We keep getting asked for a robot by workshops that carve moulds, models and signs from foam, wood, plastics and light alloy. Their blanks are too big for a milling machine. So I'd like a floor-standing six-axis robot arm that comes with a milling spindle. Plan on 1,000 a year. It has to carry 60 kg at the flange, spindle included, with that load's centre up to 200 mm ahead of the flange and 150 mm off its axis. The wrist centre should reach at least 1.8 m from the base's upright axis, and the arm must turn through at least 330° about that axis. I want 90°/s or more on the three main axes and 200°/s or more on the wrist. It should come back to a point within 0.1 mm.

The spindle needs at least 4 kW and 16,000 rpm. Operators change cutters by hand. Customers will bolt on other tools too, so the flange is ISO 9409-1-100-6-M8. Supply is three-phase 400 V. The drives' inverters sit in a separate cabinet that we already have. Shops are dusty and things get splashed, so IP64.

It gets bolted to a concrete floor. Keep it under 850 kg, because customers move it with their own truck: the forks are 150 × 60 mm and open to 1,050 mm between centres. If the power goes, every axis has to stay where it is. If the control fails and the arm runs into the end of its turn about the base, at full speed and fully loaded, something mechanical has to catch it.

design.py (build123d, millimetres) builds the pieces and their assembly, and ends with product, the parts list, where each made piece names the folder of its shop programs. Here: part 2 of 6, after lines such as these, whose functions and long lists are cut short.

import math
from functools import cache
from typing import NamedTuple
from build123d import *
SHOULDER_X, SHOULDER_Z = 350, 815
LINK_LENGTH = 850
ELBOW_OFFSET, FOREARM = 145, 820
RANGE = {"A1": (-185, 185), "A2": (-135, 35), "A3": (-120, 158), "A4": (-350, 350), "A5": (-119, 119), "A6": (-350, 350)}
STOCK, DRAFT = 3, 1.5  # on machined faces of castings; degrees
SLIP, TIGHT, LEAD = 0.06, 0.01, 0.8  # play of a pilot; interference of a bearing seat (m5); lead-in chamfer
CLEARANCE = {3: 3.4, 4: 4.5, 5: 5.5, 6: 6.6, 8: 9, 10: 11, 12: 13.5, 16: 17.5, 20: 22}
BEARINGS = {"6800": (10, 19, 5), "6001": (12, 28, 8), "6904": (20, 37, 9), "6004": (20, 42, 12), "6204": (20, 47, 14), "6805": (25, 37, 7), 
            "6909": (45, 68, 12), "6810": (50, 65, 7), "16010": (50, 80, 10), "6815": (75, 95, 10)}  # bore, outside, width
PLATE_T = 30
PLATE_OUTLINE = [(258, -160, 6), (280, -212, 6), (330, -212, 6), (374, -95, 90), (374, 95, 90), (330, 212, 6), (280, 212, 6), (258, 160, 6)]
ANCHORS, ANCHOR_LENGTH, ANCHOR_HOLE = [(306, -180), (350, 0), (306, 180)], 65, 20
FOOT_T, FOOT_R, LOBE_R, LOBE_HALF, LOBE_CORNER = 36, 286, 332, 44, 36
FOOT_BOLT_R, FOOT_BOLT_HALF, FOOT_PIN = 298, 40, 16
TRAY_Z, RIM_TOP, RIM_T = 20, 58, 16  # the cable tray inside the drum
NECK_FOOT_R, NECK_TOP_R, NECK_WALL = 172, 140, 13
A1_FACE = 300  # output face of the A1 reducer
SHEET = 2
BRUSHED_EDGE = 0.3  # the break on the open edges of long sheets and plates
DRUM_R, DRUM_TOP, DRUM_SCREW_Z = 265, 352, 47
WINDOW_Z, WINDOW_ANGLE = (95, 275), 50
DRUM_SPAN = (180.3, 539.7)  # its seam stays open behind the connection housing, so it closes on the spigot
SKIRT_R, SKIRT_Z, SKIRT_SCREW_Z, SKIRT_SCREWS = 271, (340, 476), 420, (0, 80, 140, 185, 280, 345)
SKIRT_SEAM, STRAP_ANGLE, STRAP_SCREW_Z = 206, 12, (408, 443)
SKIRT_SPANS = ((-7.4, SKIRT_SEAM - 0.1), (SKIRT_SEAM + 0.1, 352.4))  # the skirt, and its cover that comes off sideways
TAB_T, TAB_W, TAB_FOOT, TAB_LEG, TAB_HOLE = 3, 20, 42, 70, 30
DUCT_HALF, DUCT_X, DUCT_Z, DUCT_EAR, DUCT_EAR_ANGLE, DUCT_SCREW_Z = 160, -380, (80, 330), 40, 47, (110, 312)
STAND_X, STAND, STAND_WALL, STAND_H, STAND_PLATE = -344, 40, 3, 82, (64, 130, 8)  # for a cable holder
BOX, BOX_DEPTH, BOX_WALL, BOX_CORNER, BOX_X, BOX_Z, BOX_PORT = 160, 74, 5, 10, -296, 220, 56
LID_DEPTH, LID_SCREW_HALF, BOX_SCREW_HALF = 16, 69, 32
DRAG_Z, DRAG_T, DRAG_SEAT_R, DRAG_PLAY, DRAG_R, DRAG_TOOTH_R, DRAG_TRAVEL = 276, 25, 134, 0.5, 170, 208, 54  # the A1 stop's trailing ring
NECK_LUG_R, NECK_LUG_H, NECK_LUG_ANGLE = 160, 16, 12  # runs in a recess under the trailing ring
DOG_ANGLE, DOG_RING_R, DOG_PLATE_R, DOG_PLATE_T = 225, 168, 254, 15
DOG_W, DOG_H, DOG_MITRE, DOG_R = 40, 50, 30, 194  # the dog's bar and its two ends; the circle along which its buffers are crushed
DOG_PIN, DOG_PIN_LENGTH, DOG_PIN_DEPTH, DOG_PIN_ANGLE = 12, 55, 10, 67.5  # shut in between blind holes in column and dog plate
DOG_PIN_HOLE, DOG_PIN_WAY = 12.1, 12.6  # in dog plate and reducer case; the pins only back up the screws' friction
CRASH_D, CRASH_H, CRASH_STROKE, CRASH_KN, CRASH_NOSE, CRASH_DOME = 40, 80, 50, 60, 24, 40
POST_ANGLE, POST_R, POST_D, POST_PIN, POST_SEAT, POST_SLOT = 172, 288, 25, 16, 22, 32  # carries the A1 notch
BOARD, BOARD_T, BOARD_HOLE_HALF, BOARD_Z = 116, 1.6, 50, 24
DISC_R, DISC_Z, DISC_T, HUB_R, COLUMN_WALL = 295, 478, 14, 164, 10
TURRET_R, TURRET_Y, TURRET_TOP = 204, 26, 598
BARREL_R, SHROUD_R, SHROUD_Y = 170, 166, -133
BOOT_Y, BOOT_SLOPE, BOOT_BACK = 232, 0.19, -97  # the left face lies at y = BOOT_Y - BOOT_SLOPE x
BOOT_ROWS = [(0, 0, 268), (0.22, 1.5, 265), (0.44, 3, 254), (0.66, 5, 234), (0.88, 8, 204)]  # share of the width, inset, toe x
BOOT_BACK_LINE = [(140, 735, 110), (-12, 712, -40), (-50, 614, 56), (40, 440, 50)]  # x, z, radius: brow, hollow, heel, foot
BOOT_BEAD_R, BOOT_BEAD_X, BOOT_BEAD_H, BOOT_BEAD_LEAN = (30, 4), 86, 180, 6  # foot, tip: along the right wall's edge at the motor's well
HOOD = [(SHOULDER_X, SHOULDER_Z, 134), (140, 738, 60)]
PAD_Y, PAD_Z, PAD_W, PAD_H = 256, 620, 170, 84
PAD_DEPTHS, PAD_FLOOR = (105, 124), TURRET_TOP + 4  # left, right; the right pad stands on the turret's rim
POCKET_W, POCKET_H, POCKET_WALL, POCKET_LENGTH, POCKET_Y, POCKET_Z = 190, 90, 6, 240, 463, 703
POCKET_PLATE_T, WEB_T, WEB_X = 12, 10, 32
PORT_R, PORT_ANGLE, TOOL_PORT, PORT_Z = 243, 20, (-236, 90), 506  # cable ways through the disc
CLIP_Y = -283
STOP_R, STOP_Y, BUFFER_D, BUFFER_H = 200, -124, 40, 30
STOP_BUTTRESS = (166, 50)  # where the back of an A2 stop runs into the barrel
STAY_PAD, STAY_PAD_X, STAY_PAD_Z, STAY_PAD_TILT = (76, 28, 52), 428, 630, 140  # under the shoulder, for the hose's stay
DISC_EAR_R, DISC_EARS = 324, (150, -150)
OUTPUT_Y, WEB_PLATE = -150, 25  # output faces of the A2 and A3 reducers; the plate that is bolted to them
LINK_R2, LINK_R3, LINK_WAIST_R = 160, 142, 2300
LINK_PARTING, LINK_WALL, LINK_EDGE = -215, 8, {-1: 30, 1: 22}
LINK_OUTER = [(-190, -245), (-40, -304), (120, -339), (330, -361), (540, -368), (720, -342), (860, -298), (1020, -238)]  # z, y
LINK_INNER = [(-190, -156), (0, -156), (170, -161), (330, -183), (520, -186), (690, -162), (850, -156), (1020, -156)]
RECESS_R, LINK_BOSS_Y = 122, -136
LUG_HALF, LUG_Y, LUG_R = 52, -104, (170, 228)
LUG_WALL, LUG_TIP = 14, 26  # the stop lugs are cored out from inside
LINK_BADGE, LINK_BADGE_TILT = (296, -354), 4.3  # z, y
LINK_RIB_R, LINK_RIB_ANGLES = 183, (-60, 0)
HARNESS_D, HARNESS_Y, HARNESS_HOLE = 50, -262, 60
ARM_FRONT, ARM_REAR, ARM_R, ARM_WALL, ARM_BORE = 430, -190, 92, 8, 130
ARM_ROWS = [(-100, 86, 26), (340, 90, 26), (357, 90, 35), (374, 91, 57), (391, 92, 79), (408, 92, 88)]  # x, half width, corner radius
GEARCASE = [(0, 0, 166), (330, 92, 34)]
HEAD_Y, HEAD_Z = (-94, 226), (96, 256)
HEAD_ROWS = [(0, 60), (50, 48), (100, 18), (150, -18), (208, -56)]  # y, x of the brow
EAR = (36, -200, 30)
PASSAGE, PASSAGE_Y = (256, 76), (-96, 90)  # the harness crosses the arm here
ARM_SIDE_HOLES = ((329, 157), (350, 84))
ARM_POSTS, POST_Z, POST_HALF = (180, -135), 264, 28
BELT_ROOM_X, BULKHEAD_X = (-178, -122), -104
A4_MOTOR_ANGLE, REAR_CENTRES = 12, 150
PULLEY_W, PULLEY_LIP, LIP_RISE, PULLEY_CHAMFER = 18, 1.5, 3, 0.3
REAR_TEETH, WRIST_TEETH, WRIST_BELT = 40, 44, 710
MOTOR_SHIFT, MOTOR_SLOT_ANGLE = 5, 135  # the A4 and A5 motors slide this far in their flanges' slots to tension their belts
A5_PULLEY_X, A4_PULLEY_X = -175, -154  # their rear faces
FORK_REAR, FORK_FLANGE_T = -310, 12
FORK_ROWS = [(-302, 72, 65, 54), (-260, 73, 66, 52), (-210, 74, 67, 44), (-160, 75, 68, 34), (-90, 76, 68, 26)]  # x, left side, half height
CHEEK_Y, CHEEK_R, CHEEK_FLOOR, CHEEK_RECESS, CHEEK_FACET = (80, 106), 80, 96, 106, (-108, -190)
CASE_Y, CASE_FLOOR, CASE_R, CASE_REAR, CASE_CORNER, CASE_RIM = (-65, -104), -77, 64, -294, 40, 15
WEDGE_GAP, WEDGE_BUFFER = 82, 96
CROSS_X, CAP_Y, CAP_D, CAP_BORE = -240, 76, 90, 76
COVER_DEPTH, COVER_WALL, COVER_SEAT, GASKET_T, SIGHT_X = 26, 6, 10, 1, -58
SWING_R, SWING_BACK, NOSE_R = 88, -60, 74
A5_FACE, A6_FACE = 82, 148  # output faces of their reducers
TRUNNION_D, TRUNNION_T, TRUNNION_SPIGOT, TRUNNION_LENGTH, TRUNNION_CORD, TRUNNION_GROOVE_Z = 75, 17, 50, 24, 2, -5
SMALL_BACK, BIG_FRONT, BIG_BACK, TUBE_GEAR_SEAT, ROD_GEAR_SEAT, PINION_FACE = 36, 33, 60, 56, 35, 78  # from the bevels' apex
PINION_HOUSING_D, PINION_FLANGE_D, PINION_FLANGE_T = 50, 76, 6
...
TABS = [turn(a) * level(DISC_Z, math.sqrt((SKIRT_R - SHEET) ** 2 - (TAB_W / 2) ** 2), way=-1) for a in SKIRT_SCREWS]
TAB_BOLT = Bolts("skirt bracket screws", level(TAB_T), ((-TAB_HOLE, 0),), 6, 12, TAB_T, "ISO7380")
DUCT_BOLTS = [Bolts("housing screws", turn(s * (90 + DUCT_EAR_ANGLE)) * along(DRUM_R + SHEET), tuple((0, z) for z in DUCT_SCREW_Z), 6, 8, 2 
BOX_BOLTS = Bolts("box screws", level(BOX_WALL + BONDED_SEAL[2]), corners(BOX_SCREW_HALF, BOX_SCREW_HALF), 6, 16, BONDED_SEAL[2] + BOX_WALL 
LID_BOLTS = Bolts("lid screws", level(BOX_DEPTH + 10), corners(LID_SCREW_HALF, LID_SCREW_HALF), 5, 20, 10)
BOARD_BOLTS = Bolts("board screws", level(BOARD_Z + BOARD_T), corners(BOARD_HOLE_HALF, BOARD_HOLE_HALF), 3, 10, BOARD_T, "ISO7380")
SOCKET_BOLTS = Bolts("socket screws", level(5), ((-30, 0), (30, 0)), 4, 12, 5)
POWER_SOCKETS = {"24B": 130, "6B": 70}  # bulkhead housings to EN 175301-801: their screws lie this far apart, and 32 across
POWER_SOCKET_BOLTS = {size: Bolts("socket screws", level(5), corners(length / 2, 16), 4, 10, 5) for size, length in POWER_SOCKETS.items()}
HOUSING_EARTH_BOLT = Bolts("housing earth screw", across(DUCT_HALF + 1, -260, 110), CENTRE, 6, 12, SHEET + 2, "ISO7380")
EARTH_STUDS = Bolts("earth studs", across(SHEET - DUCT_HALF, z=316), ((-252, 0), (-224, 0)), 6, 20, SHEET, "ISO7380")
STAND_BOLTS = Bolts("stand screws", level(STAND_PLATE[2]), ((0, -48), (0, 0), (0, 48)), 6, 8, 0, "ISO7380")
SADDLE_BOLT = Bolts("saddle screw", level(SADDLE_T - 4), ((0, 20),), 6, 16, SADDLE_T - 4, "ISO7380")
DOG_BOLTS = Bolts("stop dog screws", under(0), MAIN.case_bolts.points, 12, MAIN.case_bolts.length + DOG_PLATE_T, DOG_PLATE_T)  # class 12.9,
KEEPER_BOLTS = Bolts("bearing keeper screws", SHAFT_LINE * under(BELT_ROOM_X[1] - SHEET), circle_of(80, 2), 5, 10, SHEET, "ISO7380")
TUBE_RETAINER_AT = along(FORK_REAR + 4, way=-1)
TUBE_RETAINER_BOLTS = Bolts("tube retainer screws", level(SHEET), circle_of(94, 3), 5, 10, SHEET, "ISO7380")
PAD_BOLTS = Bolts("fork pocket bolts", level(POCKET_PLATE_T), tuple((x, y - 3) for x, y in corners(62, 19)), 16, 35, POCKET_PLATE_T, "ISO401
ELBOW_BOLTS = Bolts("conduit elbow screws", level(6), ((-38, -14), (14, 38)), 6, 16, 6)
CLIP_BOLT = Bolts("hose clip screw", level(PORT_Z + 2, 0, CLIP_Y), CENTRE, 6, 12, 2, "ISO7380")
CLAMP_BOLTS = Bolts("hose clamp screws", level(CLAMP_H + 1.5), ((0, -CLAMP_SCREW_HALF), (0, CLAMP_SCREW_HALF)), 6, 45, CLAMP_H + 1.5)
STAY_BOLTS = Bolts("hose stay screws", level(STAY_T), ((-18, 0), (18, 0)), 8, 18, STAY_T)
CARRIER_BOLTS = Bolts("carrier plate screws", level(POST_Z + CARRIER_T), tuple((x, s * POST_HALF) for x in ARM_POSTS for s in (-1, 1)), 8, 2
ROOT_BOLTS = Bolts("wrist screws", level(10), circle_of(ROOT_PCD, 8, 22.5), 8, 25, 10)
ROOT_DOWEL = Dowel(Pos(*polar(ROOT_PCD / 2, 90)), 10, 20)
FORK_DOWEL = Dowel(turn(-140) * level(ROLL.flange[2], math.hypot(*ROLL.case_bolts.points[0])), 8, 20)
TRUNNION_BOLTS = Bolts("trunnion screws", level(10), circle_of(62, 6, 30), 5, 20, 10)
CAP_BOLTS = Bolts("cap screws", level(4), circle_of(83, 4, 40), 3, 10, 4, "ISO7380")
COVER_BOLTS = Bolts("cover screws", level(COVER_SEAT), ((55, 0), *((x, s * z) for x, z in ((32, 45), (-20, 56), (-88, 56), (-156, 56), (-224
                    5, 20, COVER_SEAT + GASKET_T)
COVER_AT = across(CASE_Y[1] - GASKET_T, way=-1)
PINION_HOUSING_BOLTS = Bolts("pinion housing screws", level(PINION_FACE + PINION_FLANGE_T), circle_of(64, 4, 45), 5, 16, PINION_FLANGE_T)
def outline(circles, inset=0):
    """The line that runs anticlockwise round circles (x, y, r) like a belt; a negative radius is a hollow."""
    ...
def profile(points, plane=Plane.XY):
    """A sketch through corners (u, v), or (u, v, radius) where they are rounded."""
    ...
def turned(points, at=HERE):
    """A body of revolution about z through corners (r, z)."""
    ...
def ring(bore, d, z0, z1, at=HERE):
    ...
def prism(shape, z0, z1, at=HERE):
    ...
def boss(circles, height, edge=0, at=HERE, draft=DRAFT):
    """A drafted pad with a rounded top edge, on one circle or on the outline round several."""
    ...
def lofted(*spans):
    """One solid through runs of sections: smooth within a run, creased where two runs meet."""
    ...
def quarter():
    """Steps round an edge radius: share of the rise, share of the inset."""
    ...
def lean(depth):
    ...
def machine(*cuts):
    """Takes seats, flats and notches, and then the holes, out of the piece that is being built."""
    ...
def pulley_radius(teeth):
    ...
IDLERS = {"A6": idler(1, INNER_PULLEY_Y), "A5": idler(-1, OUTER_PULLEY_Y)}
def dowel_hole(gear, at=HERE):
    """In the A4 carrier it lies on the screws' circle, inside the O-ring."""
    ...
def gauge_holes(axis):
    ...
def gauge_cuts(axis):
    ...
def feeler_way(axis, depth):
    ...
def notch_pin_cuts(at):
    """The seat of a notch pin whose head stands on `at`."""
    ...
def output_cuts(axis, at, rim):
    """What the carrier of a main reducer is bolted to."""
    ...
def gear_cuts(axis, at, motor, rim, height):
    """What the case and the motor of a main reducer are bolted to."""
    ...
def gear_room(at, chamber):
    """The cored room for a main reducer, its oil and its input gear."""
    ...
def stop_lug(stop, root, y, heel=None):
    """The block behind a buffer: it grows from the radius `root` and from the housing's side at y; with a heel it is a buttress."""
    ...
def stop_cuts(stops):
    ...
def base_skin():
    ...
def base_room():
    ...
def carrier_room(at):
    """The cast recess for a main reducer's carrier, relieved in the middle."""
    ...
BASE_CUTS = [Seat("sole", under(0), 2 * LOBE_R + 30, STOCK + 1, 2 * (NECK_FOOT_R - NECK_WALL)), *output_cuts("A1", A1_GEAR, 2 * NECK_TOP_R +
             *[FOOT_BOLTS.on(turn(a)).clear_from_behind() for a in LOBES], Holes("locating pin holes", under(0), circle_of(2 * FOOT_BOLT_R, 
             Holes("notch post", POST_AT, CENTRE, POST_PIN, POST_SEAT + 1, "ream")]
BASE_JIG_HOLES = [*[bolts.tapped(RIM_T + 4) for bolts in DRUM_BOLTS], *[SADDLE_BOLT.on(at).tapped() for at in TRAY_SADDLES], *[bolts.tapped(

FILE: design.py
def lugged_circle(r, lug_r, half_angle, root, tip):
    """A circle with a sector on +x, rounded at that sector's root and tip."""
    with BuildSketch() as shape:
        with BuildLine():
            arc = CenterArc((0, 0), lug_r, -half_angle, 2 * half_angle)
            Polyline(arc @ 1, (0, 0), arc @ 0)
        make_face()
        Circle(r)
        for at, radius in ((r, root), (lug_r, tip)):
            fillet([shape.vertices().sort_by_distance((*polar(at, a), 0))[0] for a in (-half_angle, half_angle)], radius)
    return shape.sketch


def drag_seat():
    return lugged_circle(DRAG_SEAT_R, NECK_LUG_R, NECK_LUG_ANGLE, 6.5, 3.5)


def make_base_frame():
    with BuildPart() as base:
        add(base_skin())
        add([base_room(), carrier_room(A1_GEAR)], mode=Mode.SUBTRACT)
        add(ring(2 * (DRUM_R - SHEET) - 0.2, 2 * LOBE_R + 60, FOOT_T, RIM_TOP + 1), mode=Mode.SUBTRACT)  # bolt faces and the drum's spigot
        add(ring(0, 2 * NECK_FOOT_R, 0, 2 * DRAG_T, DRAG_AT).cut(prism(drag_seat(), 0, 2 * DRAG_T, DRAG_AT)), mode=Mode.SUBTRACT)
        add(ring(2 * DRAG_SEAT_R, 2 * NECK_FOOT_R, NECK_LUG_H, 2 * DRAG_T, DRAG_AT * turn(180)), mode=Mode.SUBTRACT)
        machine(*BASE_CUTS, *BASE_JIG_HOLES)
    return base.part


# ================================================================ rotating column: ductile iron, parted at y = 0
def boot_section(y, share, inset, toe):
    """The column's side outline, on a plane that leans over toward the slanted left face."""
    circles = [(SHOULDER_X, SHOULDER_Z, BARREL_R), *BOOT_BACK_LINE, (toe - 50, 440, 50), (toe + 40, 505, -40)]
    slope = share * BOOT_SLOPE
    stretched = [(x * math.hypot(1, slope), z, r) for x, z, r in circles]
    return Pos(0, y + share * BOOT_Y) * turn(-math.degrees(math.atan(slope))) * SIDE * outline(stretched, inset)


def boot(wall):
    """The body that carries the shoulder, or with a wall the room inside it."""
    share, inset, toe = BOOT_ROWS[-1]
    end, back = 1 - 1.2 * wall / BOOT_Y, BOOT_BACK + wall + 10
    right = [boot_section(back - 10 * rise, 0, wall + 2 + 10 * drop, 255) for rise, drop in quarter()]
    left = [boot_section(0, s, wall + i, t) for s, i, t in BOOT_ROWS]
    edge = [boot_section(0, share + (end - share) * rise, wall + inset + 2 * rise + 12 * drop, toe - 18 * rise) for rise, drop in quarter()]
    return lofted(right[::-1], [right[0], left[0]], left, edge).split(Plane.XY.offset(DISC_Z + 10 + wall))


def hood(wall=0):
    """The mouth in which the A2 motor lies."""
    floor = OUTPUT_Y + MOTOR_FACE + STOCK
    return Solid.make_loft([Pos(0, y) * SIDE * outline(HOOD, -wall - grow) for y, grow in ((floor - wall, 0), (floor + 220, 16))])


@cache
def column_skin():
    top, hub = DISC_Z + DISC_T, A1_FACE + MAIN.flange[2] - STOCK
    with BuildPart() as skin:
        add(turned([(0, hub), (HUB_R, hub), (HUB_R, hub + 36, 10), (HUB_R - 14, hub + 62, 10), (HUB_R - 28, hub + 76, 10), (HUB_R - 28, DISC_Z + 4, 16), (215, DISC_Z + 4), (222, DISC_Z - STOCK), (262, DISC_Z - STOCK), (266, DISC_Z + 1), (DISC_R, DISC_Z + 1),
                    (DISC_R, top, 6), (196, top + 10), (0, top + 12)]))
        add(turned([(0, top - 3), (TURRET_R + 50, top - 3), (TURRET_R, top + 14, 34), (TURRET_R - 12, TURRET_TOP, 22), (0, TURRET_TOP + 6)], Pos(0, TURRET_Y)))
        add(boot(0))
        add(turned([(0, 0), (BOOT_BEAD_R[0], 0), (BOOT_BEAD_R[1], BOOT_BEAD_H), (0, BOOT_BEAD_H)], level(TURRET_TOP - 12, BOOT_BEAD_X, BOOT_BACK + COLUMN_WALL / 2) * Rot(0, BOOT_BEAD_LEAN, 0)))
        add(turned([(0, 14), (SHROUD_R - 1, 14), (SHROUD_R, 66), (0, 66)], A2_GEAR))
        for pad, depth in zip(PADS, PAD_DEPTHS):
            add(boss(rounded_box(-PAD_W / 2 - 5, PAD_W / 2 + 5, -PAD_H / 2 - 3, PAD_H / 2 + 3, 16), depth + STOCK, 0, pad * level(-depth)))
        add([stop_lug(stop, 118, -40, STOP_BUTTRESS) for stop in A2_STOPS])
        add(boss(rounded_box(-19, 19, -40, 40, 8), 50, 0, COLUMN_CLAMP * level(-50)))
        add(boss(rounded_box(-STAY_PAD[0] / 2, STAY_PAD[0] / 2, 0, STAY_PAD[1], 5), STAY_PAD[2], 3, STAY_PAD_AT * across(0)))
        add([boss([(DISC_R - 66, 0, 62), (DISC_EAR_R, 0, 18)], DISC_T - 1, 4, turn(a) * level(DISC_Z + 1)) for a in DISC_EARS])
        add(boss(rounded_box(-48, 36, -57, 49, 16), 20, 0, ELBOW_AT * level(-18)))
        add([boss([(x, y, r)], 20, 0, level(PORT_Z - 18)) for x, y, r in ((*TOOL_PORT, 20), (0, CLIP_Y, 10))])
        add(boss(rounded_box(-24, 24, -11, 11, 6), 14, 0, GAUGES["A1"] * level(-12)))
    return skin.part


@cache
def column_room():
    floor, inside = A1_FACE + MOTOR_FACE + STOCK, TURRET_R - COLUMN_WALL
    with BuildPart() as room:
        add(boot(COLUMN_WALL))
        add(turned([(0, floor), (inside, floor, 10), (inside - 12, TURRET_TOP - COLUMN_WALL, 12), (0, TURRET_TOP - COLUMN_WALL)], Pos(0, TURRET_Y)))
        add([hood(COLUMN_WALL), turned([(0, 0), (180, 0), (180, 96), (148, 104), (148, 122), (132, 130), (132, 170), (180, 186), (180, 190), (0, 190)], A2_GEAR)], mode=Mode.SUBTRACT)
        add(prism([(SHOULDER_X + 40, SHOULDER_Z + 30, 178), (140, 770, 70)], -260, -24, SIDE), mode=Mode.SUBTRACT)
        add([prism(rounded_box(-100, 100, -40, 40, 10), -38, 0, pad) for pad in PADS], mode=Mode.SUBTRACT)
        add(prism(rounded_box(0, TURRET_R, DISC_Z, TURRET_TOP, 5), -COLUMN_WALL, 0, across(BOOT_BACK, way=-1)), mode=Mode.SUBTRACT)  # the right wall runs down to the turret's floor
        add(turned([(0, floor), (134, floor), (140, 900), (0, 900)]))  # the well of the A1 motor
        add([ring(0, 90, TURRET_TOP - 20, 700, Pos(-88, -74)), prism(rounded_box(-74, 74, PAD_FLOOR - PAD_Z, 30, 10), -130, -38, PADS[1])])  # way of its leads; hollow of the right pad
        add(boss(rounded_box(-36, 36, -28, 28, 10), 24, 5, PADS[1] * level(-40)))  # cored out between its screws
        add(prism([(215, 545, 14), (300, 612, 12), (215, 632, 14)], 70, 130, SIDE))  # window under the shoulder
        add([hood(), gear_room(A1_GEAR, 122), gear_room(A2_GEAR, 122)])
        add(ring(0, MAIN.flange[0] - 4, 0, MAIN.flange[2] - STOCK, A2_GEAR))
    return room.part


COLUMN_CUTS = [*gear_cuts("A1", A1_GEAR, A1_MOTOR, 2 * HUB_R + 10, STOCK + 1), Holes("dog pins", turn(DOG_ANGLE) * A1_GEAR * under(MAIN.flange[2]), DOG_PINS, DOG_PIN, 17, "ream"),
               Holes("skirt bracket screws", under(DISC_Z), tuple(polar(TABS[0].position.X - TAB_HOLE, -a) for a in SKIRT_SCREWS), 6, 10.5, "tap"),
               Seat("A2 shroud", across(SHROUD_Y, SHOULDER_X, SHOULDER_Z, -1), 2 * SHROUD_R + 4, 16, MAIN.flange[0] - 4),
               *gear_cuts("A2", A2_GEAR, A2_MOTOR, MAIN.flange[0] + 2, OUTPUT_Y + MAIN.flange[2] - SHROUD_Y),
               *[cut for pad in PADS for cut in (Flat("fork pocket pad", pad, PAD_W + 30, PAD_H + 26, STOCK + 1, 10), PAD_BOLTS.on(pad).tapped())],
               Flat("conduit elbow pad", ELBOW_AT * Pos(-7, -4), 88, 110, 12), Seat("harness way", ELBOW_AT * level(-32), HARNESS_HOLE, 32), *notch_pin_cuts(NOTCH_PINS["A2"]),
               ELBOW_BOLTS.on(ELBOW_AT).tapped(), Holes("tool cable way", level(PORT_Z + 2), (TOOL_PORT,), 22, 34),
               Holes("hose clip pad", level(PORT_Z + 3), ((0, CLIP_Y),), 22, 3, "spot"), CLIP_BOLT.tapped(), *gauge_cuts("A1"), feeler_way("A1", 24)]
RIM_HOLES = Holes("rim holes", under(DISC_Z), circle_of(2 * DISC_R - 26, 6)[1:], 7, DISC_T + 6)
EYE_AT = level(SHOULDER_Z + BARREL_R, SHOULDER_X, 62)
COLUMN_JIG_HOLES = [CLAMP_BOLTS.on(COLUMN_CLAMP).tapped(), Holes("lifting eye", EYE_AT, CENTRE, 20, 42, "tap"), *stop_cuts(A2_STOPS),
                    Holes("lead clip holes", RATING_AT, ((20, -66), (52, -66)), 5, 6, "tap"), STAY_BOLTS.on(FRONT_STAY).tapped(),
                    RIM_HOLES._replace(name="ear holes", points=[polar(DISC_EAR_R, a) for a in DISC_EARS])]


def make_rotating_column():
    with BuildPart() as column:
        add(column_skin())
        add(column_room(), mode=Mode.SUBTRACT)
        add(ring(420, 2 * DISC_R, DISC_Z - STOCK - 1, DISC_Z), mode=Mode.SUBTRACT)  # the face that carries the skirt
        machine(RIM_HOLES, *COLUMN_CUTS, *COLUMN_JIG_HOLES)
    return column.part


# ================================================================ link arm: ductile iron, parted along its widest line
def link_outline():
    """The two eyes, and a hollow arc between them on each side."""
    a, b = LINK_R2 + LINK_WAIST_R + 0.5, LINK_R3 + LINK_WAIST_R + 0.5
    z = (a * a - b * b + LINK_LENGTH ** 2) / (2 * LINK_LENGTH)
    x = math.sqrt(a * a - z * z)
    return [(0, 0, LINK_R2), (x, z, -LINK_WAIST_R), (0, LINK_LENGTH, LINK_R3), (-x, z, -LINK_WAIST_R)]


def link_body(wall):
    """The outline, drafted from the parting both ways, crowned outside, hollowed inside and rounded along both edges."""
    halves = []
    for way, rows in ((-1, LINK_OUTER), (1, LINK_INNER)):
        circles = [(x, -way * z, r - wall) for x, z, r in link_outline()][::-way]
        with BuildPart() as half:
            add(boss(circles, 170, 0, across(LINK_PARTING, way=way)))
            with BuildSketch(Plane.YZ.offset(-2 * LINK_R2)):
                with BuildLine():
                    crown = Spline(*[(y - way * wall, z) for z, y in rows])
                    Polyline(crown @ 1, (LINK_PARTING - way, rows[-1][0]), (LINK_PARTING - way, rows[0][0]), crown @ 0)
                make_face()
            extrude(amount=4 * LINK_R2, dir=(1, 0, 0), mode=Mode.INTERSECT)
            fillet(max(half.faces(), key=lambda face: way * face.normal_at().Y).edges(), LINK_EDGE[way] - wall)
        halves.append(half.part.solid())
    return halves[0].fuse(halves[1])


def link_rib():
    """The rib round the front of the lower eye."""
    first, last = [(*polar(LINK_RIB_R - 12, -a), 12) for a in LINK_RIB_ANGLES[::-1]]
    return [(*polar(LINK_R2 - 22, -LINK_RIB_ANGLES[1]), 12), first, (*polar(10, -sum(LINK_RIB_ANGLES) / 2), LINK_RIB_R - 9), last, (*polar(LINK_R2 - 22, -LINK_RIB_ANGLES[0]), 12)]


@cache
def link_skin():
    with BuildPart() as skin:
        add(link_body(0))
        for z, r, way in ((0, LINK_R2 - 4, -1), (LINK_LENGTH, LINK_R3 - 4, 1)):
            add(boss([(0, 0, r)], LINK_BOSS_Y + STOCK + 195, 0, across(-195, z=z)))
            lug = [(LUG_HALF - 11, LUG_R[0] + 12, 12), (LUG_HALF - 11, LUG_R[1] - 22, 12), (20, LUG_R[1] - 12, 12)]
            add(boss(lug + [(-x, y, r) for x, y, r in lug[::-1]], LUG_Y + 178, 7, across(-178, z=z) * turn(90 - 90 * way)))  # stop lug
        add([boss(rounded_box(-42, 42, -23, 23, 12), 28, 0, stay * level(-26)) for stay in STAYS])
        add([boss(shape, GAUGE_EAR_T, 3, across(GAUGE_EAR_Y)) for shape in (GAUGE_EAR, link_rib())])
        add([boss([(0, 0, 24)], height, edge, across(LINK_PARTING, z=LINK_LENGTH + LINK_R3 - 8, way=way)) for way, height, edge in ((1, 55, 8), (-1, 5, 3))])
        add(boss(rounded_box(-76, 76, -41, 41, 6), 7, 0, across(LINK_BADGE[1], z=LINK_BADGE[0], way=-1) * Rot(LINK_BADGE_TILT, 0, 0), 10))
    return skin.part


@cache
def link_room():
    floor = WEB_PLATE - OUTPUT_Y
    with BuildPart() as room:
        add(link_body(LINK_WALL))
        for z, way in ((0, -1), (LINK_LENGTH, 1)):
            add([prism([(0, z, RECESS_R + LINK_WALL + 4), (0, z + way * 160, 260)], 100, 400, SIDE), ring(0, HARNESS_HOLE + 20, 0, RECESS_R + 26, level(z, 0, HARNESS_Y, -way))], mode=Mode.SUBTRACT)
        for z in (0, LINK_LENGTH):
            add(turned([(0, floor - 2), (55, floor - 2), (58, floor + STOCK), (RECESS_R, floor + STOCK, 2), (RECESS_R + 4, 400), (0, 400)], Pos(0, 0, z) * SIDE))
        add(ring(0, HARNESS_HOLE, 60, LINK_LENGTH - 60, Pos(0, HARNESS_Y)))
        hollow = rounded_box(LUG_WALL - LUG_HALF, LUG_HALF - LUG_WALL, LUG_R[0] + LUG_WALL, LUG_R[1] - LUG_WALL, 12)
        add([boss(hollow, LUG_Y - LUG_TIP + 182, 6, across(-182, z=z) * turn(a)) for z, a in ((0, 180), (LINK_LENGTH, 0))])
    return room.part


LINK_CUTS = [*output_cuts("A2", A2_CARRIER, 2 * LINK_R2), *output_cuts("A3", A3_CARRIER, 2 * LINK_R3),
             *[cut for stay in STAYS for cut in (Flat("hose stay pad", stay, 92, 54, 3), STAY_BOLTS.on(stay).tapped())],
             Holes("lug hole", across(LUG_Y, z=LINK_LENGTH - sum(LUG_R) / 2), CENTRE, 10, 16, "tap"),
             *notch_pin_cuts(NOTCH_PINS["A3"]), Holes("rib hole", across(GAUGE_EAR_Y + GAUGE_EAR_T), (polar(LINK_RIB_R - 12, -LINK_RIB_ANGLES[0]),), 7, GAUGE_EAR_T + 1)]
LINK_JIG_HOLES = [*gauge_holes("A2"), feeler_way("A2", GAUGE_EAR_T + 1)]

def make_link_arm():
    with BuildPart() as link:
        add(link_skin())
        add([link_room(), carrier_room(A2_CARRIER), carrier_room(A3_CARRIER)], mode=Mode.SUBTRACT)
        machine(*LINK_CUTS, *[hole._replace(kind="drill", depth=hole.drilled[1]) if hole.kind == "ream" else hole for hole in LINK_JIG_HOLES])  # the jig's reamer runs to the drill's cone
    return link.part


# ================================================================ arm housing: cast aluminium, parted at y = 0
def arm_section(x, half, corner, wall):
    """An octagon with a slight ridge on the parting; with a large corner radius it is round."""
    c = half - corner
    spots = [(1, -0.55), (1, 0.55), (0.55, 1), (0, 1.02), (-0.55, 1), (-1, 0.55), (-1, -0.55), (-0.55, -1), (0, -1.02), (0.55, -1)]
    return SHAFT_LINE * level(x) * outline([(u * c, v * c, corner) for u, v in spots], wall)


def arm_tube(wall):
    sections = [arm_section(*row, wall) for row in ARM_ROWS]
    nose = [] if wall else [[sections[-1], arm_section(ARM_FRONT + STOCK, *ARM_ROWS[-1][1:], 0)]]
    return lofted(sections[:2], sections[1:], *nose)


def head_section(y, brow, inset):
    rear, (low, high) = ARM_REAR - 5.5, HEAD_Z
    return Pos(0, y) * SIDE * outline([(rear + 30, low + 30, 30), (-132, low + 30, 30), (brow - 32, high - 52, 32), (rear + 30, high - 30, 30)], inset + lean(y))


def arm_head(wall):
    """The belt housing behind the elbow, which spreads to the left to carry the A4 motor."""
    (y, brow), right = HEAD_ROWS[-1], HEAD_Y[0] + 14
    left = [head_section(*row, wall) for row in HEAD_ROWS]
    near = [head_section(right - (14 - wall) * rise, 0, wall + (14 - wall) * drop) for rise, drop in quarter()]
    far = [head_section(y + (HEAD_Y[1] - y - wall) * rise, brow - (13 - wall) * rise, wall + (16 - wall) * drop) for rise, drop in quarter()]
    return lofted(near[::-1], [near[0], left[0]], left, far)


def gearcase(wall):
    left, right = OUTPUT_Y + MOTOR_FACE + STOCK - wall, -(OUTPUT_Y + MAIN.flange[2]) + STOCK - wall
    circles = [(x, z, r - wall) for x, z, r in GEARCASE]
    return boss([(x, -z, r) for x, z, r in circles], left, 26 - wall, across(0)).fuse(boss(circles, right, 4, SIDE))


def scoop(wall=0):
    """The hollow in the arm's side in which the A3 motor lies."""
    floor = MOTOR_FACE + STOCK - wall
    return turned([(0, floor), (132 + wall, floor, 3 + wall), (144 + wall, floor + 40, 30), (148 + wall, floor + 220), (0, floor + 220)], A3_GEAR)


@cache
def arm_skin():
    face = -(OUTPUT_Y + MAIN.flange[2])
    with BuildPart() as skin:
        add([arm_tube(0), gearcase(0), arm_head(0)])
        add(boss(rounded_box(-66, 66, -66, 130, 24), 57, 14, along(ARM_REAR - 1.5, z=ELBOW_OFFSET - REAR_CENTRES)))  # seat of the A5 motor
        add(boss([(0, -60, 104), (90, -80, 55), EAR][::-1], 16, 3, SIDE * level(face - 16)))
        add([stop_lug(stop, STOP_R - 30, -60) for stop in A3_STOPS])
        add(boss([(*polar(STOP_R + 14, a), 17) for a in (10, 28)], 80, 6, SIDE * level(60)))  # the rib between both stops
        add([boss([(0, 0, 42)], 56, 0, across(y - way * 54, *PASSAGE, way)) for y, way in zip(PASSAGE_Y, (-1, 1))])
        add([boss(rounded_box(x - 22, x + 22, -50, 50, 10), 46, 0, level(POST_Z - 44), 8) for x in ARM_POSTS])
        add(boss(rounded_box(-56, 56, -30, 30, 4), 10, 1.5, across(83, 292, ELBOW_OFFSET + 6)))  # badge pad
    return skin.part


@cache
def arm_rooms():
    """The forearm's hollow, the belt room and the A3 oil chamber."""
    with BuildPart() as room:
        add([arm_tube(ARM_WALL), gearcase(ARM_WALL + 3), arm_head(ARM_WALL)])
        add([scoop(ARM_WALL + 4), turned([(0, 0), (170, 0), (170, 96), (147, 102), (147, 122), (117, 128), (117, 200), (0, 200)], A3_GEAR)], mode=Mode.SUBTRACT)
        add(turned([(ARM_BORE / 2 - STOCK, ARM_FRONT - 28), (ARM_R + 10, ARM_FRONT - 50), (ARM_R + 10, ARM_FRONT), (ARM_BORE / 2 - STOCK, ARM_FRONT)], SHAFT_LINE), mode=Mode.SUBTRACT)
        add([boss([(x, -z, 12)], 24, 3, across(-94)) for x, z in ARM_SIDE_HOLES], mode=Mode.SUBTRACT)
        split(bisect_by=Plane.YZ.offset(BULKHEAD_X))
        add([ring(0, ARM_BORE - 2 * STOCK, ARM_FRONT - 60, ARM_FRONT + 10, SHAFT_LINE), ring(0, 60, BELT_ROOM_X[1] - 10, BULKHEAD_X + 10, SHAFT_LINE)])
        add(ring(0, HARNESS_HOLE - 2 * STOCK, -PASSAGE_Y[1] - 30, -PASSAGE_Y[0] + 10, SIDE * Pos(*PASSAGE)))
        add(arm_head(ARM_WALL).split(Plane.YZ.offset(BELT_ROOM_X[0] + 8)).split(Plane.YZ.offset(BELT_ROOM_X[1] - STOCK), Keep.BOTTOM))
        add(prism([(0, 0, 39), (*A4_OFFSET, 39)], BELT_ROOM_X[0], BELT_ROOM_X[1] - STOCK - 1, SHAFT_LINE))
        add(prism([(0, 0, 42), (0, -REAR_CENTRES, 42)], BELT_ROOM_X[0], A4_PULLEY_X + 3, SHAFT_LINE))
        add(ring(0, 26, -SHAFT_LENGTH - 4, -20, A5_MOTOR))
        add([ring(0, 82, -20, 20, motor) for motor in (A5_MOTOR, A6_MOTOR)])
    return [room.part, gear_room(A3_GEAR, 109).fuse(scoop())]


ARM_CUTS = [*gear_cuts("A3", A3_GEAR, A3_MOTOR, 334, STOCK + 1), *gauge_holes("A3"), Holes("transport hole", across(-90, EAR[0] + 4, EAR[1] - 12, -1), CENTRE, 14, 17),
            *[cut for y, way in zip(PASSAGE_Y, (-1, 1)) for cut in (Seat("harness boss", across(y, *PASSAGE, way), 76, 20, 50), Seat("harness way", across(y - way * 56, *PASSAGE, way), HARNESS_HOLE, 56, 50))],
            Holes("accessory holes", SIDE * level(93), ARM_SIDE_HOLES, 8, 14, "tap"), feeler_way("A3", 17),
            Holes("belt sight face", across(HEAD_Y[1], -150, 172), CENTRE, 48, 1, "spot"), Holes("belt sight hole", across(HEAD_Y[1], -150, 172), CENTRE, 36, 12, "spot"),
            Seat("wrist face", SHAFT_LINE * level(ARM_FRONT), 2 * ARM_R + 10, STOCK + 1, ARM_BORE - 2 * STOCK), Seat("wrist pilot", SHAFT_LINE * level(ARM_FRONT - 8), ARM_BORE, 8, ARM_BORE - 2 * STOCK, True),
            ROOT_BOLTS.on(ROOT_AT).tapped(), ROOT_DOWEL.on(ROOT_AT).seat(), Flat("motor face", along(ARM_REAR, 66, 92, -1), 350, 350, 6, 10),
            *[cut for motor, play, depth, core in ((A4_MOTOR, MOTOR_SHIFT, 13, 0), (A5_MOTOR, MOTOR_SHIFT, 13, 82), (A6_MOTOR, 0, 21, 82))
              for cut in (Seat("wrist motor pilot", motor * level(-depth), WRIST_MOTOR.pilot + play, depth, core, True), WRIST_MOTOR.bolts.on(motor).tapped())],
            KEEPER_BOLTS._replace(at=SHAFT_LINE * under(BELT_ROOM_X[1])).sunk(14, STOCK + 1),
            Seat("bulkhead face", SHAFT_LINE * under(BELT_ROOM_X[1]), 80, STOCK + 1, 60), Seat("A4 tube bearing seat", SHAFT_LINE * under(A4_TUBE["shoulder"]), *housing_seat("6909"), 60, True),
            *[Flat("carrier post", level(POST_Z, x), 50, 104, 3) for x in ARM_POSTS], CARRIER_BOLTS.tapped()]
ARM_JIG_HOLES = [KEEPER_BOLTS.tapped(), *stop_cuts(A3_STOPS)]


def make_arm_housing():
    with BuildPart() as arm:
        add(arm_skin())
        add(arm_rooms(), mode=Mode.SUBTRACT)
        machine(*ARM_CUTS, *ARM_JIG_HOLES)
    return arm.part


# ================================================================ wrist fork: cast aluminium, parted at y = 0
def case_outline(inset=0):
    """The belt case on the fork's right side."""
    x, z = CASE_REAR + CASE_CORNER, CASE_R - CASE_CORNER
    return [(0, 0, CASE_R - inset), (x, z, CASE_CORNER - inset), (x, -z, CASE_CORNER - inset)]


def case_room(inset=0):
    """Its inside, which bulges round the rear pulleys."""
    front, upper, lower = case_outline(CASE_RIM + inset)
    return [front, upper, (CROSS_X, 0, pulley_radius(WRIST_TEETH) + LIP_RISE + 5 - inset), lower]


def fork_section(x, left, half, corner):
    upper = [(left - corner, half - corner, corner), (0, half + 1.5 - corner, corner), (-62, half - 14, 14)]
    return along(x) * outline(upper + [(y, -z, r) for y, z, r in upper[::-1]])


@cache
def fork_skin():
    with BuildPart() as cheek:
        add(prism([(0, 0, CHEEK_R), (-260, 0, 53)], -CHEEK_Y[1], -36, SIDE))
        facet = profile([(CHEEK_FACET[0], CHEEK_Y[1]), (2 * CHEEK_FACET[1] - CHEEK_FACET[0], 24), (-400, 24), (-400, 130), (CHEEK_FACET[0], 130)])
        add(prism(facet, -100, 100), mode=Mode.SUBTRACT)
        outer = [face for face in cheek.faces() if face.normal_at().Y > 0.5]
        fillet(list({edge for face in outer for edge in face.edges() if edge.center().Y > 40}), 9)
    with BuildPart() as skin:
        add(Solid.make_loft([fork_section(*row) for row in FORK_ROWS]))
        add(cheek.part & turned([(0, -300), (70, -300), (84, -200), (130, -120), (140, 100), (0, 100)], along(0)))
        tip, (reach, height) = -WEDGE_GAP / math.sin(math.radians(RANGE["A5"][1])), polar(150, RANGE["A5"][1])
        add(prism(profile([(tip, 0, 30), (tip + reach, -height), (150, -height), (150, height), (tip + reach, height)]), -CHEEK_Y[0], 100, SIDE), mode=Mode.SUBTRACT)
        add(boss(case_outline(-1), CASE_Y[0] - CASE_Y[1] + STOCK, 0, SIDE * level(-CASE_Y[0])))
        add(ring(0, 2 * ARM_R, FORK_REAR - STOCK, FORK_REAR + FORK_FLANGE_T, along(0)))
        add(boss([(0, 0, CAP_D / 2 + 4)], 42, 0, across(CAP_Y - 40, CROSS_X)))
    return skin.part


@cache
def fork_rooms():
    """The bevel gears' chamber with the belt case, and the recesses on both sides of the left cheek."""
    with BuildPart() as room:
        add(prism([(20, -12, 40), (20, 12, 40), (-34, 42, 10), (-34, -42, 10)], -290, -196, along(0)))
        add(prism([(28, -22, 36), (28, 22, 36), (-56, 46, 12), (-56, -46, 12)], -198, -140, along(0)))
        add([ring(0, 72, FORK_REAR - 20, -280, along(0)), ring(0, CAP_BORE - 2 * STOCK, -CAP_Y - 20, 0, CROSS), ring(0, TRUNNION_SPIGOT - 10, 0, 90, CROSS)])
        add([boss(case_room(-0.5), 50, 4, across(CASE_FLOOR - 50)), ring(0, 84, 50, 90, SIDE)])
    recess = turned([(0, 2), (CHEEK_RECESS / 2 - 3, 2), (CHEEK_RECESS / 2 - 2, 20), (0, 20)], across(CHEEK_FLOOR))
    return [room.part, recess, ring(0, 52, -1, 10, A5_GEAR)]


FORK_CUTS = [Seat("rear face", along(FORK_REAR, way=-1), 2 * ARM_R + 10, STOCK + 1, 72), Seat("A4 pilot", along(FORK_REAR + 4, way=-1), ROLL.spigot[0] + SLIP, 4, 72, True),
             Seat("gear way", along(-288, way=-1), CAP_BORE, 18, 72), Seat("tube gear bearing seat", along(CROSS_X - TUBE_GEAR_SEAT, way=-1), *housing_seat("16010"), CAP_BORE, True),
             TUBE_RETAINER_BOLTS.on(TUBE_RETAINER_AT).tapped(), *[cut for at, _, bolt in IDLERS.values() for cut in (Holes("eccentric face", at * level(1), bolt.points, 16, 1, "spot"), bolt.on(at).tapped())],
             ROLL.case_bolts.on(A4_GEAR).clear_from_behind()._replace(depth=FORK_FLANGE_T + 0.5), FORK_DOWEL.on(A4_GEAR).slot(), Holes("oil ways", TUBE_RETAINER_AT, FORK_OIL_WAYS, 8, 26),
             Holes("oil plug faces", level(FORK_PLUG_Z + 5), FORK_PLUGS, 20, 5, "spot"), Holes("oil ways", level(FORK_PLUG_Z), FORK_PLUGS, 10.5, 20), Holes("oil plugs", level(FORK_PLUG_Z), FORK_PLUGS, 12, 13, "tap", 1.5),
             Flat("cover face", across(CASE_Y[1], -112, way=-1), 372, 140, STOCK + 1, 10), COVER_BOLTS.on(COVER_AT).tapped(),
             Seat("trunnion face", TRUNNIONS[0], TRUNNION_D + 2, TRUNNION_T + 2, 40), Seat("trunnion bore", TRUNNIONS[0] * level(-18), TRUNNION_SPIGOT, 18, 40, True), TRUNNION_BOLTS.on(TRUNNIONS[0]).tapped(),
             Seat("bearing way", across(CASE_FLOOR, way=-1), 99, 28, 92), Seat("bearing shoulder", across(CASE_Y[0] + 1, way=-1), 90, 14, 84), Seat("A5 support bearing seat", across(CASE_FLOOR + 10, way=-1), sliding_seat("6815"), BEARINGS["6815"][2], 90, True),
             Seat("A5 carrier pilot", A5_GEAR, BEND.hub + SLIP, STOCK + 1, 52),
             Seat("screw recess", across(CHEEK_FLOOR), CHEEK_RECESS, 11), *[bolts.on(A5_GEAR).clear() for bolts in BEND.carrier_bolts], Holes("oil plug", across(CHEEK_FLOOR), CENTRE, 12, 17, "tap", 1.5),
             dowel_hole(BEND, across(CHEEK_FLOOR))._replace(depth=16),
             Seat("cap face", across(CAP_Y, CROSS_X), CAP_D + 8, 4, 70), Seat("cap bore", across(CAP_Y - 34, CROSS_X), CAP_BORE, 34, 70, True), CAP_BOLTS.on(across(CAP_Y, CROSS_X)).tapped(),
             Holes("gauge face", GAUGES["A5"] * level(1), CENTRE, 17, 1, "spot"), Holes("gauge cartridge", GAUGES["A5"], CENTRE, 8, 14, "tap")]
FORK_JIG_HOLES = [Holes("buffer stud", seat, CENTRE, 6, 10, "tap") for seat in A5_STOPS]


def make_wrist_fork():
    with BuildPart() as fork:
        add(fork_skin())
        add(fork_rooms(), mode=Mode.SUBTRACT)
        machine(*FORK_CUTS, *FORK_JIG_HOLES)
    return fork.part


# ================================================================ swing housing: cast aluminium, parted at y = 0
SWING_FACE, NOSE_FACE = A5_FACE - BEND.flange[2], A6_FACE - TWIST.flange[2]
SWING_PLUG = along(-SWING_R + 6, way=-1)
PINION_OIL_WAYS = Holes("oil ways", level(PINION_FACE), circle_of(64, 2, 90), 6, 26)  # from the swing's chamber to the A6 reducer


@cache
def swing_skin():
    with BuildPart() as skin:
        add(turned([(0, SWING_BACK - STOCK), (SWING_R - 3, SWING_BACK - STOCK, 18), (SWING_R, 0), (SWING_R - 2, SWING_FACE + STOCK), (0, SWING_FACE + STOCK)], across(0) * turn(180)))
        add(turned([(0, 30), (50, 30), (54, 76, 20), (NOSE_R, 102, 10), (NOSE_R, NOSE_FACE + STOCK), (0, NOSE_FACE + STOCK)], along(0) * turn(90)))
        add(boss(rounded_box(-22, 22, -10, 10, 5), 18, 0, GAUGES["A6"] * level(-16)).split(Plane.YZ.offset(NOSE_FACE + STOCK), Keep.BOTTOM))
    return skin.part


@cache
def swing_room():
    bore = BEND.spigot[0] / 2 - STOCK
    with BuildPart() as room:
        add(turned([(0, -80), (20, -80), (20, -42), (38, -42, 3), (42, -52, 3), (77, -52, 12), (79, 14, 6), (bore, 24, 4), (bore, 80), (0, 80)], across(0) * turn(90)))
        add([turned([(0, 54), (40, 54), (58, 72), (58, 100), (0, 100)], along(0)), ring(0, 30, -14, 10, SWING_PLUG)], mode=Mode.SUBTRACT)
        add(turned([(0, 40), (21, 40), (21, PINION_FACE + STOCK), (45, PINION_FACE + STOCK, 3), (47, 99), (TWIST.spigot[0] / 2 - STOCK, 100), (TWIST.spigot[0] / 2 - STOCK, 140), (0, 140)], along(0)))
    return room.part


SWING_CUTS = [Seat("A5 case face", across(SWING_FACE), 2 * SWING_R + 4, 14, 130), Seat("A5 case bore", across(SWING_FACE - 20), BEND.spigot[0] + SLIP, 20, 130, True), BEND.case_bolts.on(A5_GEAR).tapped(),
              Seat("trunnion face", TRUNNIONS[1], 2 * SWING_R + 4, 8, 40), Seat("trunnion bore", TRUNNIONS[1] * level(-20), TRUNNION_SPIGOT, 20, 40, True), TRUNNION_BOLTS.on(TRUNNIONS[1]).tapped(),
              Seat("A6 case face", along(NOSE_FACE), 2 * NOSE_R + 20, STOCK + 1, 106), Seat("A6 case bore", along(NOSE_FACE - 19), TWIST.spigot[0] + SLIP, 19, 106, True), TWIST.case_bolts.on(A6_GEAR).tapped(),
              Seat("pinion housing face", along(PINION_FACE), PINION_FLANGE_D + 4, STOCK + 1, 42), Seat("pinion housing bore", along(52), PINION_HOUSING_D, PINION_FACE - 52, 42, True),
              PINION_HOUSING_BOLTS.on(along(0)).tapped(), PINION_OIL_WAYS._replace(at=along(PINION_FACE)), Notch("A5 zero notch", TRUNNIONS[1] * Pos(SIGHT_X, 0), 8),
              Holes("oil plug face", SWING_PLUG * level(7), CENTRE, 20, 7, "spot"), Holes("oil plug", SWING_PLUG, CENTRE, 12, 18, "tap", 1.5), *gauge_cuts("A6")]


def make_swing_housing():
    with BuildPart() as swing:
        add(swing_skin())
        add(swing_room(), mode=Mode.SUBTRACT)
        machine(*SWING_CUTS)
    return swing.part


# ================================================================ belt cover, terminal boxes and lids: cast aluminium
@cache
def cover_casting():
    with BuildPart() as cover:
        add(boss(case_outline(), COVER_DEPTH + 2, 14, level(-2), 4))
        add(boss(rounded_box(-240, -104, -35, 35, 4), 3, 1, level(COVER_DEPTH - 1.5), 10))  # badge pad
        add(boss(case_room(1.5), COVER_DEPTH - COVER_WALL + 4, 6, level(-2), 4), mode=Mode.SUBTRACT)
    return cover.part


COVER_CUTS = [Flat("sealing face", level(0, -115, way=-1), 372, 140, 4, 10), COVER_BOLTS.sunk(10, COVER_DEPTH - COVER_SEAT), COVER_BOLTS.clear(),
              Holes("sight plug face", level(COVER_DEPTH, SIGHT_X), CENTRE, 38, 1, "spot"), Holes("sight plug", level(COVER_DEPTH, SIGHT_X), CENTRE, 24, 7, "tap", 1)]


def make_belt_cover():
    with BuildPart() as cover:
        add(cover_casting())
        machine(*COVER_CUTS)
    return cover.part


def box_outline(inset=0):
    return rounded_box(-BOX / 2 + inset, BOX / 2 - inset, -BOX / 2 + inset, BOX / 2 - inset, BOX_CORNER)


def box_opening():
    """The inside of a box or lid, which leaves a post in each corner."""
    side, post = BOX / 2 - BOX_WALL - 8, LID_SCREW_HALF - 16
    return repeated([(side, post, 6), (LID_SCREW_HALF, LID_SCREW_HALF, -7), (post, side, 6)], 4)


def box_hollow(depth, at):
    return boss(box_opening(), depth, 3, at)


@cache
def box_casting():
    with BuildPart() as box:
        add(boss(box_outline(), BOX_DEPTH + 4, 0, under(BOX_DEPTH + 2)))
        add(box_hollow(BOX_DEPTH + 2 - BOX_WALL, under(BOX_DEPTH + 2)), mode=Mode.SUBTRACT)
        add([boss([(x, y, 5)], BOARD_Z, 0, level(2), 3) for x, y in BOARD_BOLTS.points])
    return box.part


def power_socket_cuts(size, at):
    length = POWER_SOCKETS[size]
    return [Flat("socket face", at, length + 16, 48, 4), Flat("socket hole", at * level(-8), length - 18, 35, 8, 5), POWER_SOCKET_BOLTS[size].on(at).tapped(8)]


BOX_CUTS = [Flat("back", under(0), BOX + 12, BOX + 12, 4, 10), Holes("cable way", under(0), CENTRE, 50, BOX_WALL + 1, "spot"), BOX_BOLTS._replace(grip=BOX_BOLTS.grip - SHEET).clear_from_behind(),
            Flat("lid face", level(BOX_DEPTH), BOX + 12, BOX + 12, 4, 10), LID_BOLTS.tapped(), Holes("board posts", level(BOARD_Z + 3), BOARD_BOLTS.points, 11, 3, "spot"), BOARD_BOLTS.tapped()]
RESOLVER_BOX_CUTS = [*BOX_CUTS, Flat("socket face", BOX_REAR, 92, 48, 4), Holes("socket hole", BOX_REAR, CENTRE, 30, 9, "spot"), SOCKET_BOLTS.on(BOX_REAR).tapped()]
MOTOR_BOX_CUTS = BOX_CUTS + power_socket_cuts("24B", BOX_REAR) + power_socket_cuts("6B", BOX_BOTTOM)


def make_resolver_box():
    with BuildPart() as box:
        add(box_casting())
        machine(*RESOLVER_BOX_CUTS)
    return box.part


def make_motor_box():
    with BuildPart() as box:
        add(box_casting())
        machine(*MOTOR_BOX_CUTS)
    return box.part


@cache
def lid_casting():
    with BuildPart() as lid:
        add(boss(box_outline(), LID_DEPTH + 2, 4, level(BOX_DEPTH - 2)))
        add(box_hollow(LID_DEPTH - 2, level(BOX_DEPTH - 2)), mode=Mode.SUBTRACT)
    return lid.part


LID_CUTS = [Flat("sealing face", under(BOX_DEPTH), BOX + 12, BOX + 12, 4, 10), LID_BOLTS.sunk(10, LID_DEPTH - LID_BOLTS.grip), LID_BOLTS.clear()]


def make_box_lid():
    with BuildPart() as lid:
        add(lid_casting())
        machine(*LID_CUTS)
    return lid.part


# ================================================================ plates, sheet metal and tubes
FLOOR_PLATE_HOLES = [FOOT_BOLTS.tapped(PLATE_T + 5), Holes("locating pin hole", HERE, ((FOOT_BOLT_R, 0),), FOOT_PIN, PLATE_T + 1, "ream"), Holes("anchor holes", HERE, tuple(ANCHORS), ANCHOR_HOLE, PLATE_T + 1)]


def plate(shape, thickness, holes=(), cuts=()):
    """A flat piece on z = 0; holes are (x, y, diameter)."""
    with BuildPart() as flat:
        add(prism(shape, 0, thickness))
        for x, y, d in holes:
            with Locations((x, y, thickness)):
                Hole(d / 2)
        machine(*cuts)
    return flat.part


def clear_holes(bolts):
    return [(place.position.X, place.position.Y, CLEARANCE[bolts.size]) for place in bolts.places()]


def make_floor_plate():
    with BuildPart() as slab:
        add(prism(profile(PLATE_OUTLINE), 0, PLATE_T))
        chamfer(rims(slab), BRUSHED_EDGE)
        machine(*[hole._replace(at=level(PLATE_T)) for hole in FLOOR_PLATE_HOLES])
    return slab.part


def radial_holes(bolt_sets):
    return [bolts.clear()._replace(at=bolts.at * level(1), depth=bolts.grip + 2) for bolts in bolt_sets]


def shell(r, span, z0, z1):
    """Rolled sheet between two angles."""
    return turn(span[0]) * Solid.revolve(profile([(r - SHEET, z0), (r, z0), (r, z1), (r - SHEET, z1)], Plane.XZ).face(), span[1] - span[0], Axis.Z)


def rims(sheet):
    """The long edges at the bottom and the top of a plate or an upright sheet."""
    levels = sheet.edges().group_by(Axis.Z)
    return [edge for edge in levels[0] + levels[-1] if edge.geom_type == GeomType.CIRCLE or edge.length > 2 * SHEET]


CLINCH_HOLE = 8.7
DRUM_NUT_HOLES = [hole._replace(d=CLINCH_HOLE) for hole in radial_holes(DUCT_BOLTS)]


def make_cable_drum():
    with BuildPart() as drum:
        add(shell(DRUM_R, DRUM_SPAN, FOOT_T, DRUM_TOP))
        with BuildSketch(Plane.XZ.rotated((0, 0, 180 - WINDOW_ANGLE / 2))), Locations((DRUM_R, sum(WINDOW_Z) / 2)):
            Rectangle(10, WINDOW_Z[1] - WINDOW_Z[0])
        revolve(axis=Axis.Z, revolution_arc=WINDOW_ANGLE, mode=Mode.SUBTRACT)
        machine(*radial_holes(DRUM_BOLTS), *DRUM_NUT_HOLES)
    return drum.part


def skirt_bolts(span):
    return [bolts for bolts, a in zip(SKIRT_BOLTS, SKIRT_SCREWS) if span[0] < a < span[1]] + [STRAP_BOLTS[SKIRT_SPANS.index(span)]]


def skirt_sheet(span):
    with BuildPart() as skirt:
        add(shell(SKIRT_R, span, *SKIRT_Z))
        chamfer(rims(skirt) + skirt.edges().filter_by(Axis.Z), BRUSHED_EDGE)
        machine(*radial_holes(skirt_bolts(span)))
    return skirt.part


def make_column_skirt():
    return skirt_sheet(SKIRT_SPANS[0])


def make_skirt_cover():
    return skirt_sheet(SKIRT_SPANS[1])

STRAP_SPAN, STRAP_Z = (SKIRT_SEAM - STRAP_ANGLE / 2, SKIRT_SEAM + STRAP_ANGLE / 2), (STRAP_SCREW_Z[0] - 14, STRAP_SCREW_Z[1] + 14)
STRAP_HOLES = [bolts.tapped(SHEET + 2) for bolts in STRAP_BOLTS]


def make_skirt_strap():
    with BuildPart() as strap:
        add(shell(SKIRT_R - SHEET, STRAP_SPAN, *STRAP_Z))
        machine(*STRAP_HOLES)
    return strap.part


TAB_NUT_HOLE = Holes("clinch nut", along(0, z=DISC_Z - SKIRT_SCREW_Z), CENTRE, CLINCH_HOLE, TAB_T + 2)


def make_skirt_bracket():
    with BuildPart() as bracket:
        extrude(profile([(-TAB_FOOT, 0), (0, 0, 2 * TAB_T), (0, TAB_LEG), (-TAB_T, TAB_LEG), (-TAB_T, TAB_T, TAB_T), (-TAB_FOOT, TAB_T)], Plane.XZ), TAB_W / 2, both=True)
        machine(TAB_BOLT.clear(), TAB_NUT_HOLE)
    return bracket.part


def duct_line(t):
    """One half of the connection housing in plan, t outside its inner face: rear corner, front corner, tip of the ear that lies on the drum."""
    y, angle = DUCT_HALF - SHEET + t, 90 + DUCT_EAR_ANGLE
    (nx, ny), (sx, sy) = polar(1, angle), polar(DRUM_R + t, angle)
    return [(DUCT_X + SHEET - t, y), ((DRUM_R + t - ny * y) / nx, y), (sx + ny * DUCT_EAR / 3, sy - nx * DUCT_EAR / 3)]


def make_connection_housing():
    (a, b, c), (d, e, f) = duct_line(SHEET), duct_line(0)
    half = [(*a, 2 * SHEET), (*b, SHEET), c, f, (*e, 2 * SHEET), (*d, SHEET)]
    with BuildPart() as housing:
        add(prism(profile(half + [(p[0], -p[1], *p[2:]) for p in half[::-1]]), *DUCT_Z))
        chamfer(rims(housing) + housing.edges().filter_by(Axis.Z).sort_by(Axis.X)[-4:], BRUSHED_EDGE)  # with the ears' tips
        machine(*radial_holes(DUCT_BOLTS), HOUSING_EARTH_BOLT.clear(), EARTH_STUDS.clear(),
                *[cut for box in BOXES for cut in (BOX_BOLTS.on(box).clear(), Holes("cable way", box, CENTRE, BOX_PORT, SHEET, "spot"))])
    return housing.part


def make_housing_end():
    """Its slot is open toward the drum, so the housing draws off past the notch post."""
    with BuildSketch() as shape:
        add(Face(outline(rounded_box(DUCT_X + SHEET, -DUCT_HALF, SHEET - DUCT_HALF, DUCT_HALF - SHEET, 3))))
        Circle(DRUM_R + 0.3, mode=Mode.SUBTRACT)
        SlotCenterPoint(polar(DRUM_R, POST_ANGLE), polar(POST_R, POST_ANGLE), POST_SLOT, mode=Mode.SUBTRACT)
    return plate(shape.sketch, SHEET)


def drag_ring_blank():
    """The column's dog takes its tooth along, until the end of its recess meets the neck's lug one degree past A1's range."""
    x, y, _ = (DOG_SEATS[0] * level(CRASH_H - CRASH_DOME)).position
    nose = math.degrees(math.atan2(y, x) + math.asin(CRASH_DOME / math.hypot(x, y)))
    (a, b), (c, d) = [polar(r, 180 + DRAG_TRAVEL - RANGE["A1"][1] - 1 - nose) for r in (DRAG_R - 5, DRAG_TOOTH_R)]
    with BuildSketch() as shape:
        Circle(DRAG_R)
        add(profile([(a, -b), (c, -d, 2), (c, d, 2), (a, b)]))
        fillet(shape.vertices().sort_by_distance((DRAG_R, 0, 0))[:2], 3)
        Circle(DRAG_SEAT_R + DRAG_PLAY, mode=Mode.SUBTRACT)
    return shape.sketch


DRAG_HOLES = Holes("fixture holes", level(DRAG_T), ((DOG_R, 0), *circle_of(DRAG_SEAT_R + DRAG_R, 4)[1:]), CLEARANCE[6], DRAG_T + 1)


def drag_recess():
    return lugged_circle(DRAG_SEAT_R + DRAG_PLAY, NECK_LUG_R + 1, NECK_LUG_ANGLE + DRAG_TRAVEL, 6.5, 3.5)


def make_drag_ring():
    """Its recess lies under the tooth and its bore stays whole above it, so a blow goes the short way to the lug."""
    with BuildPart() as drag:
        extrude(drag_ring_blank(), DRAG_T)
        extrude(drag_recess(), NECK_LUG_H + 1, mode=Mode.SUBTRACT)
        machine(DRAG_HOLES)
    return drag.part


DOG_PILOT = Seat("pilot", level(-0.5), MAIN.neck[0] + SLIP, DOG_PLATE_T + 0.5, MAIN.neck[0] - 4, True)
DOG_PLATE_CUTS = [DOG_PILOT, DOG_BOLTS.clear_from_behind()._replace(depth=DOG_PLATE_T + 0.5), Holes("dog pins", level(DOG_PLATE_T), DOG_PINS, DOG_PIN_HOLE, DOG_PIN_DEPTH, "ream")]
DOG_PLATE_HOLES = [Holes("pin vents", under(0), DOG_PINS, 5, DOG_PLATE_T - DOG_PIN_DEPTH), *[SADDLE_BOLT.on(at).tapped(DOG_PLATE_T + 2) for at in DOG_SADDLES]]
DOG_HOLES = [Holes("buffer stud", DOG_BLOCK_AT.inverse() * seat, CENTRE, 10, 15, "tap") for seat in DOG_SEATS]


def dog_plate_blank():
    with BuildSketch() as shape:
        add(Face(outline([(0, 0, DOG_RING_R), *[(*polar(DOG_PLATE_R - r, a), r) for a, r in ((-19, 12), (8, 60), (26, 12))]])))
        Circle(DOG_PILOT.core / 2, mode=Mode.SUBTRACT)
    return shape.sketch


def make_dog_plate():
    """A ring on the A1 reducer's neck, under all its screws and pinned through to the column; it carries the stop dog and the turning end of the cable loop."""
    return plate(dog_plate_blank(), DOG_PLATE_T, cuts=DOG_PLATE_CUTS + DOG_PLATE_HOLES)


def make_stop_dog():
    flare = DOG_W / 2 * math.tan(math.radians(DOG_MITRE))
    with BuildPart() as dog:
        extrude(profile([(x * DOG_W / 2, y * (DOG_LENGTH / 2 + x * flare)) for x, y in corners(1, 1)]), DOG_H / 2, both=True)
        machine(*DOG_HOLES)
    return dog.part


def box_tube(w, h, wall, length):
    """Rectangular hollow section along z from 0."""
    with BuildPart() as tube:
        with BuildSketch():
            RectangleRounded(w, h, 2 * wall)
            RectangleRounded(w - 2 * wall, h - 2 * wall, wall, mode=Mode.SUBTRACT)
        extrude(amount=length)
    return tube.part


def make_stand_tube():
    return box_tube(STAND, STAND, STAND_WALL, STAND_H)


def make_stand_plate():
    w, h, thickness = STAND_PLATE
    return plate(rounded_box(-w / 2, w / 2, -h / 2, h / 2, 4), thickness, cuts=[STAND_BOLTS.tapped()])


def make_fork_pocket():
    return box_tube(POCKET_W, POCKET_H, POCKET_WALL, POCKET_LENGTH)


def make_pocket_flange():
    return plate(rounded_box(-PAD_W / 2, PAD_W / 2, -PAD_H / 2 - 3, PAD_H / 2, 8), POCKET_PLATE_T, clear_holes(PAD_BOLTS))


def make_pocket_web():
    """From the flange to the pocket's inner side; x runs outward from the flange."""
    side, floor = POCKET_Y - POCKET_W / 2 - PAD_Y - POCKET_PLATE_T, POCKET_Z - POCKET_H / 2 - PAD_Z
    return plate(profile([(0, -36), (side, floor + 2 * POCKET_WALL), (side, floor + POCKET_H - 2 * POCKET_WALL), (0, 36)]), WEB_T)
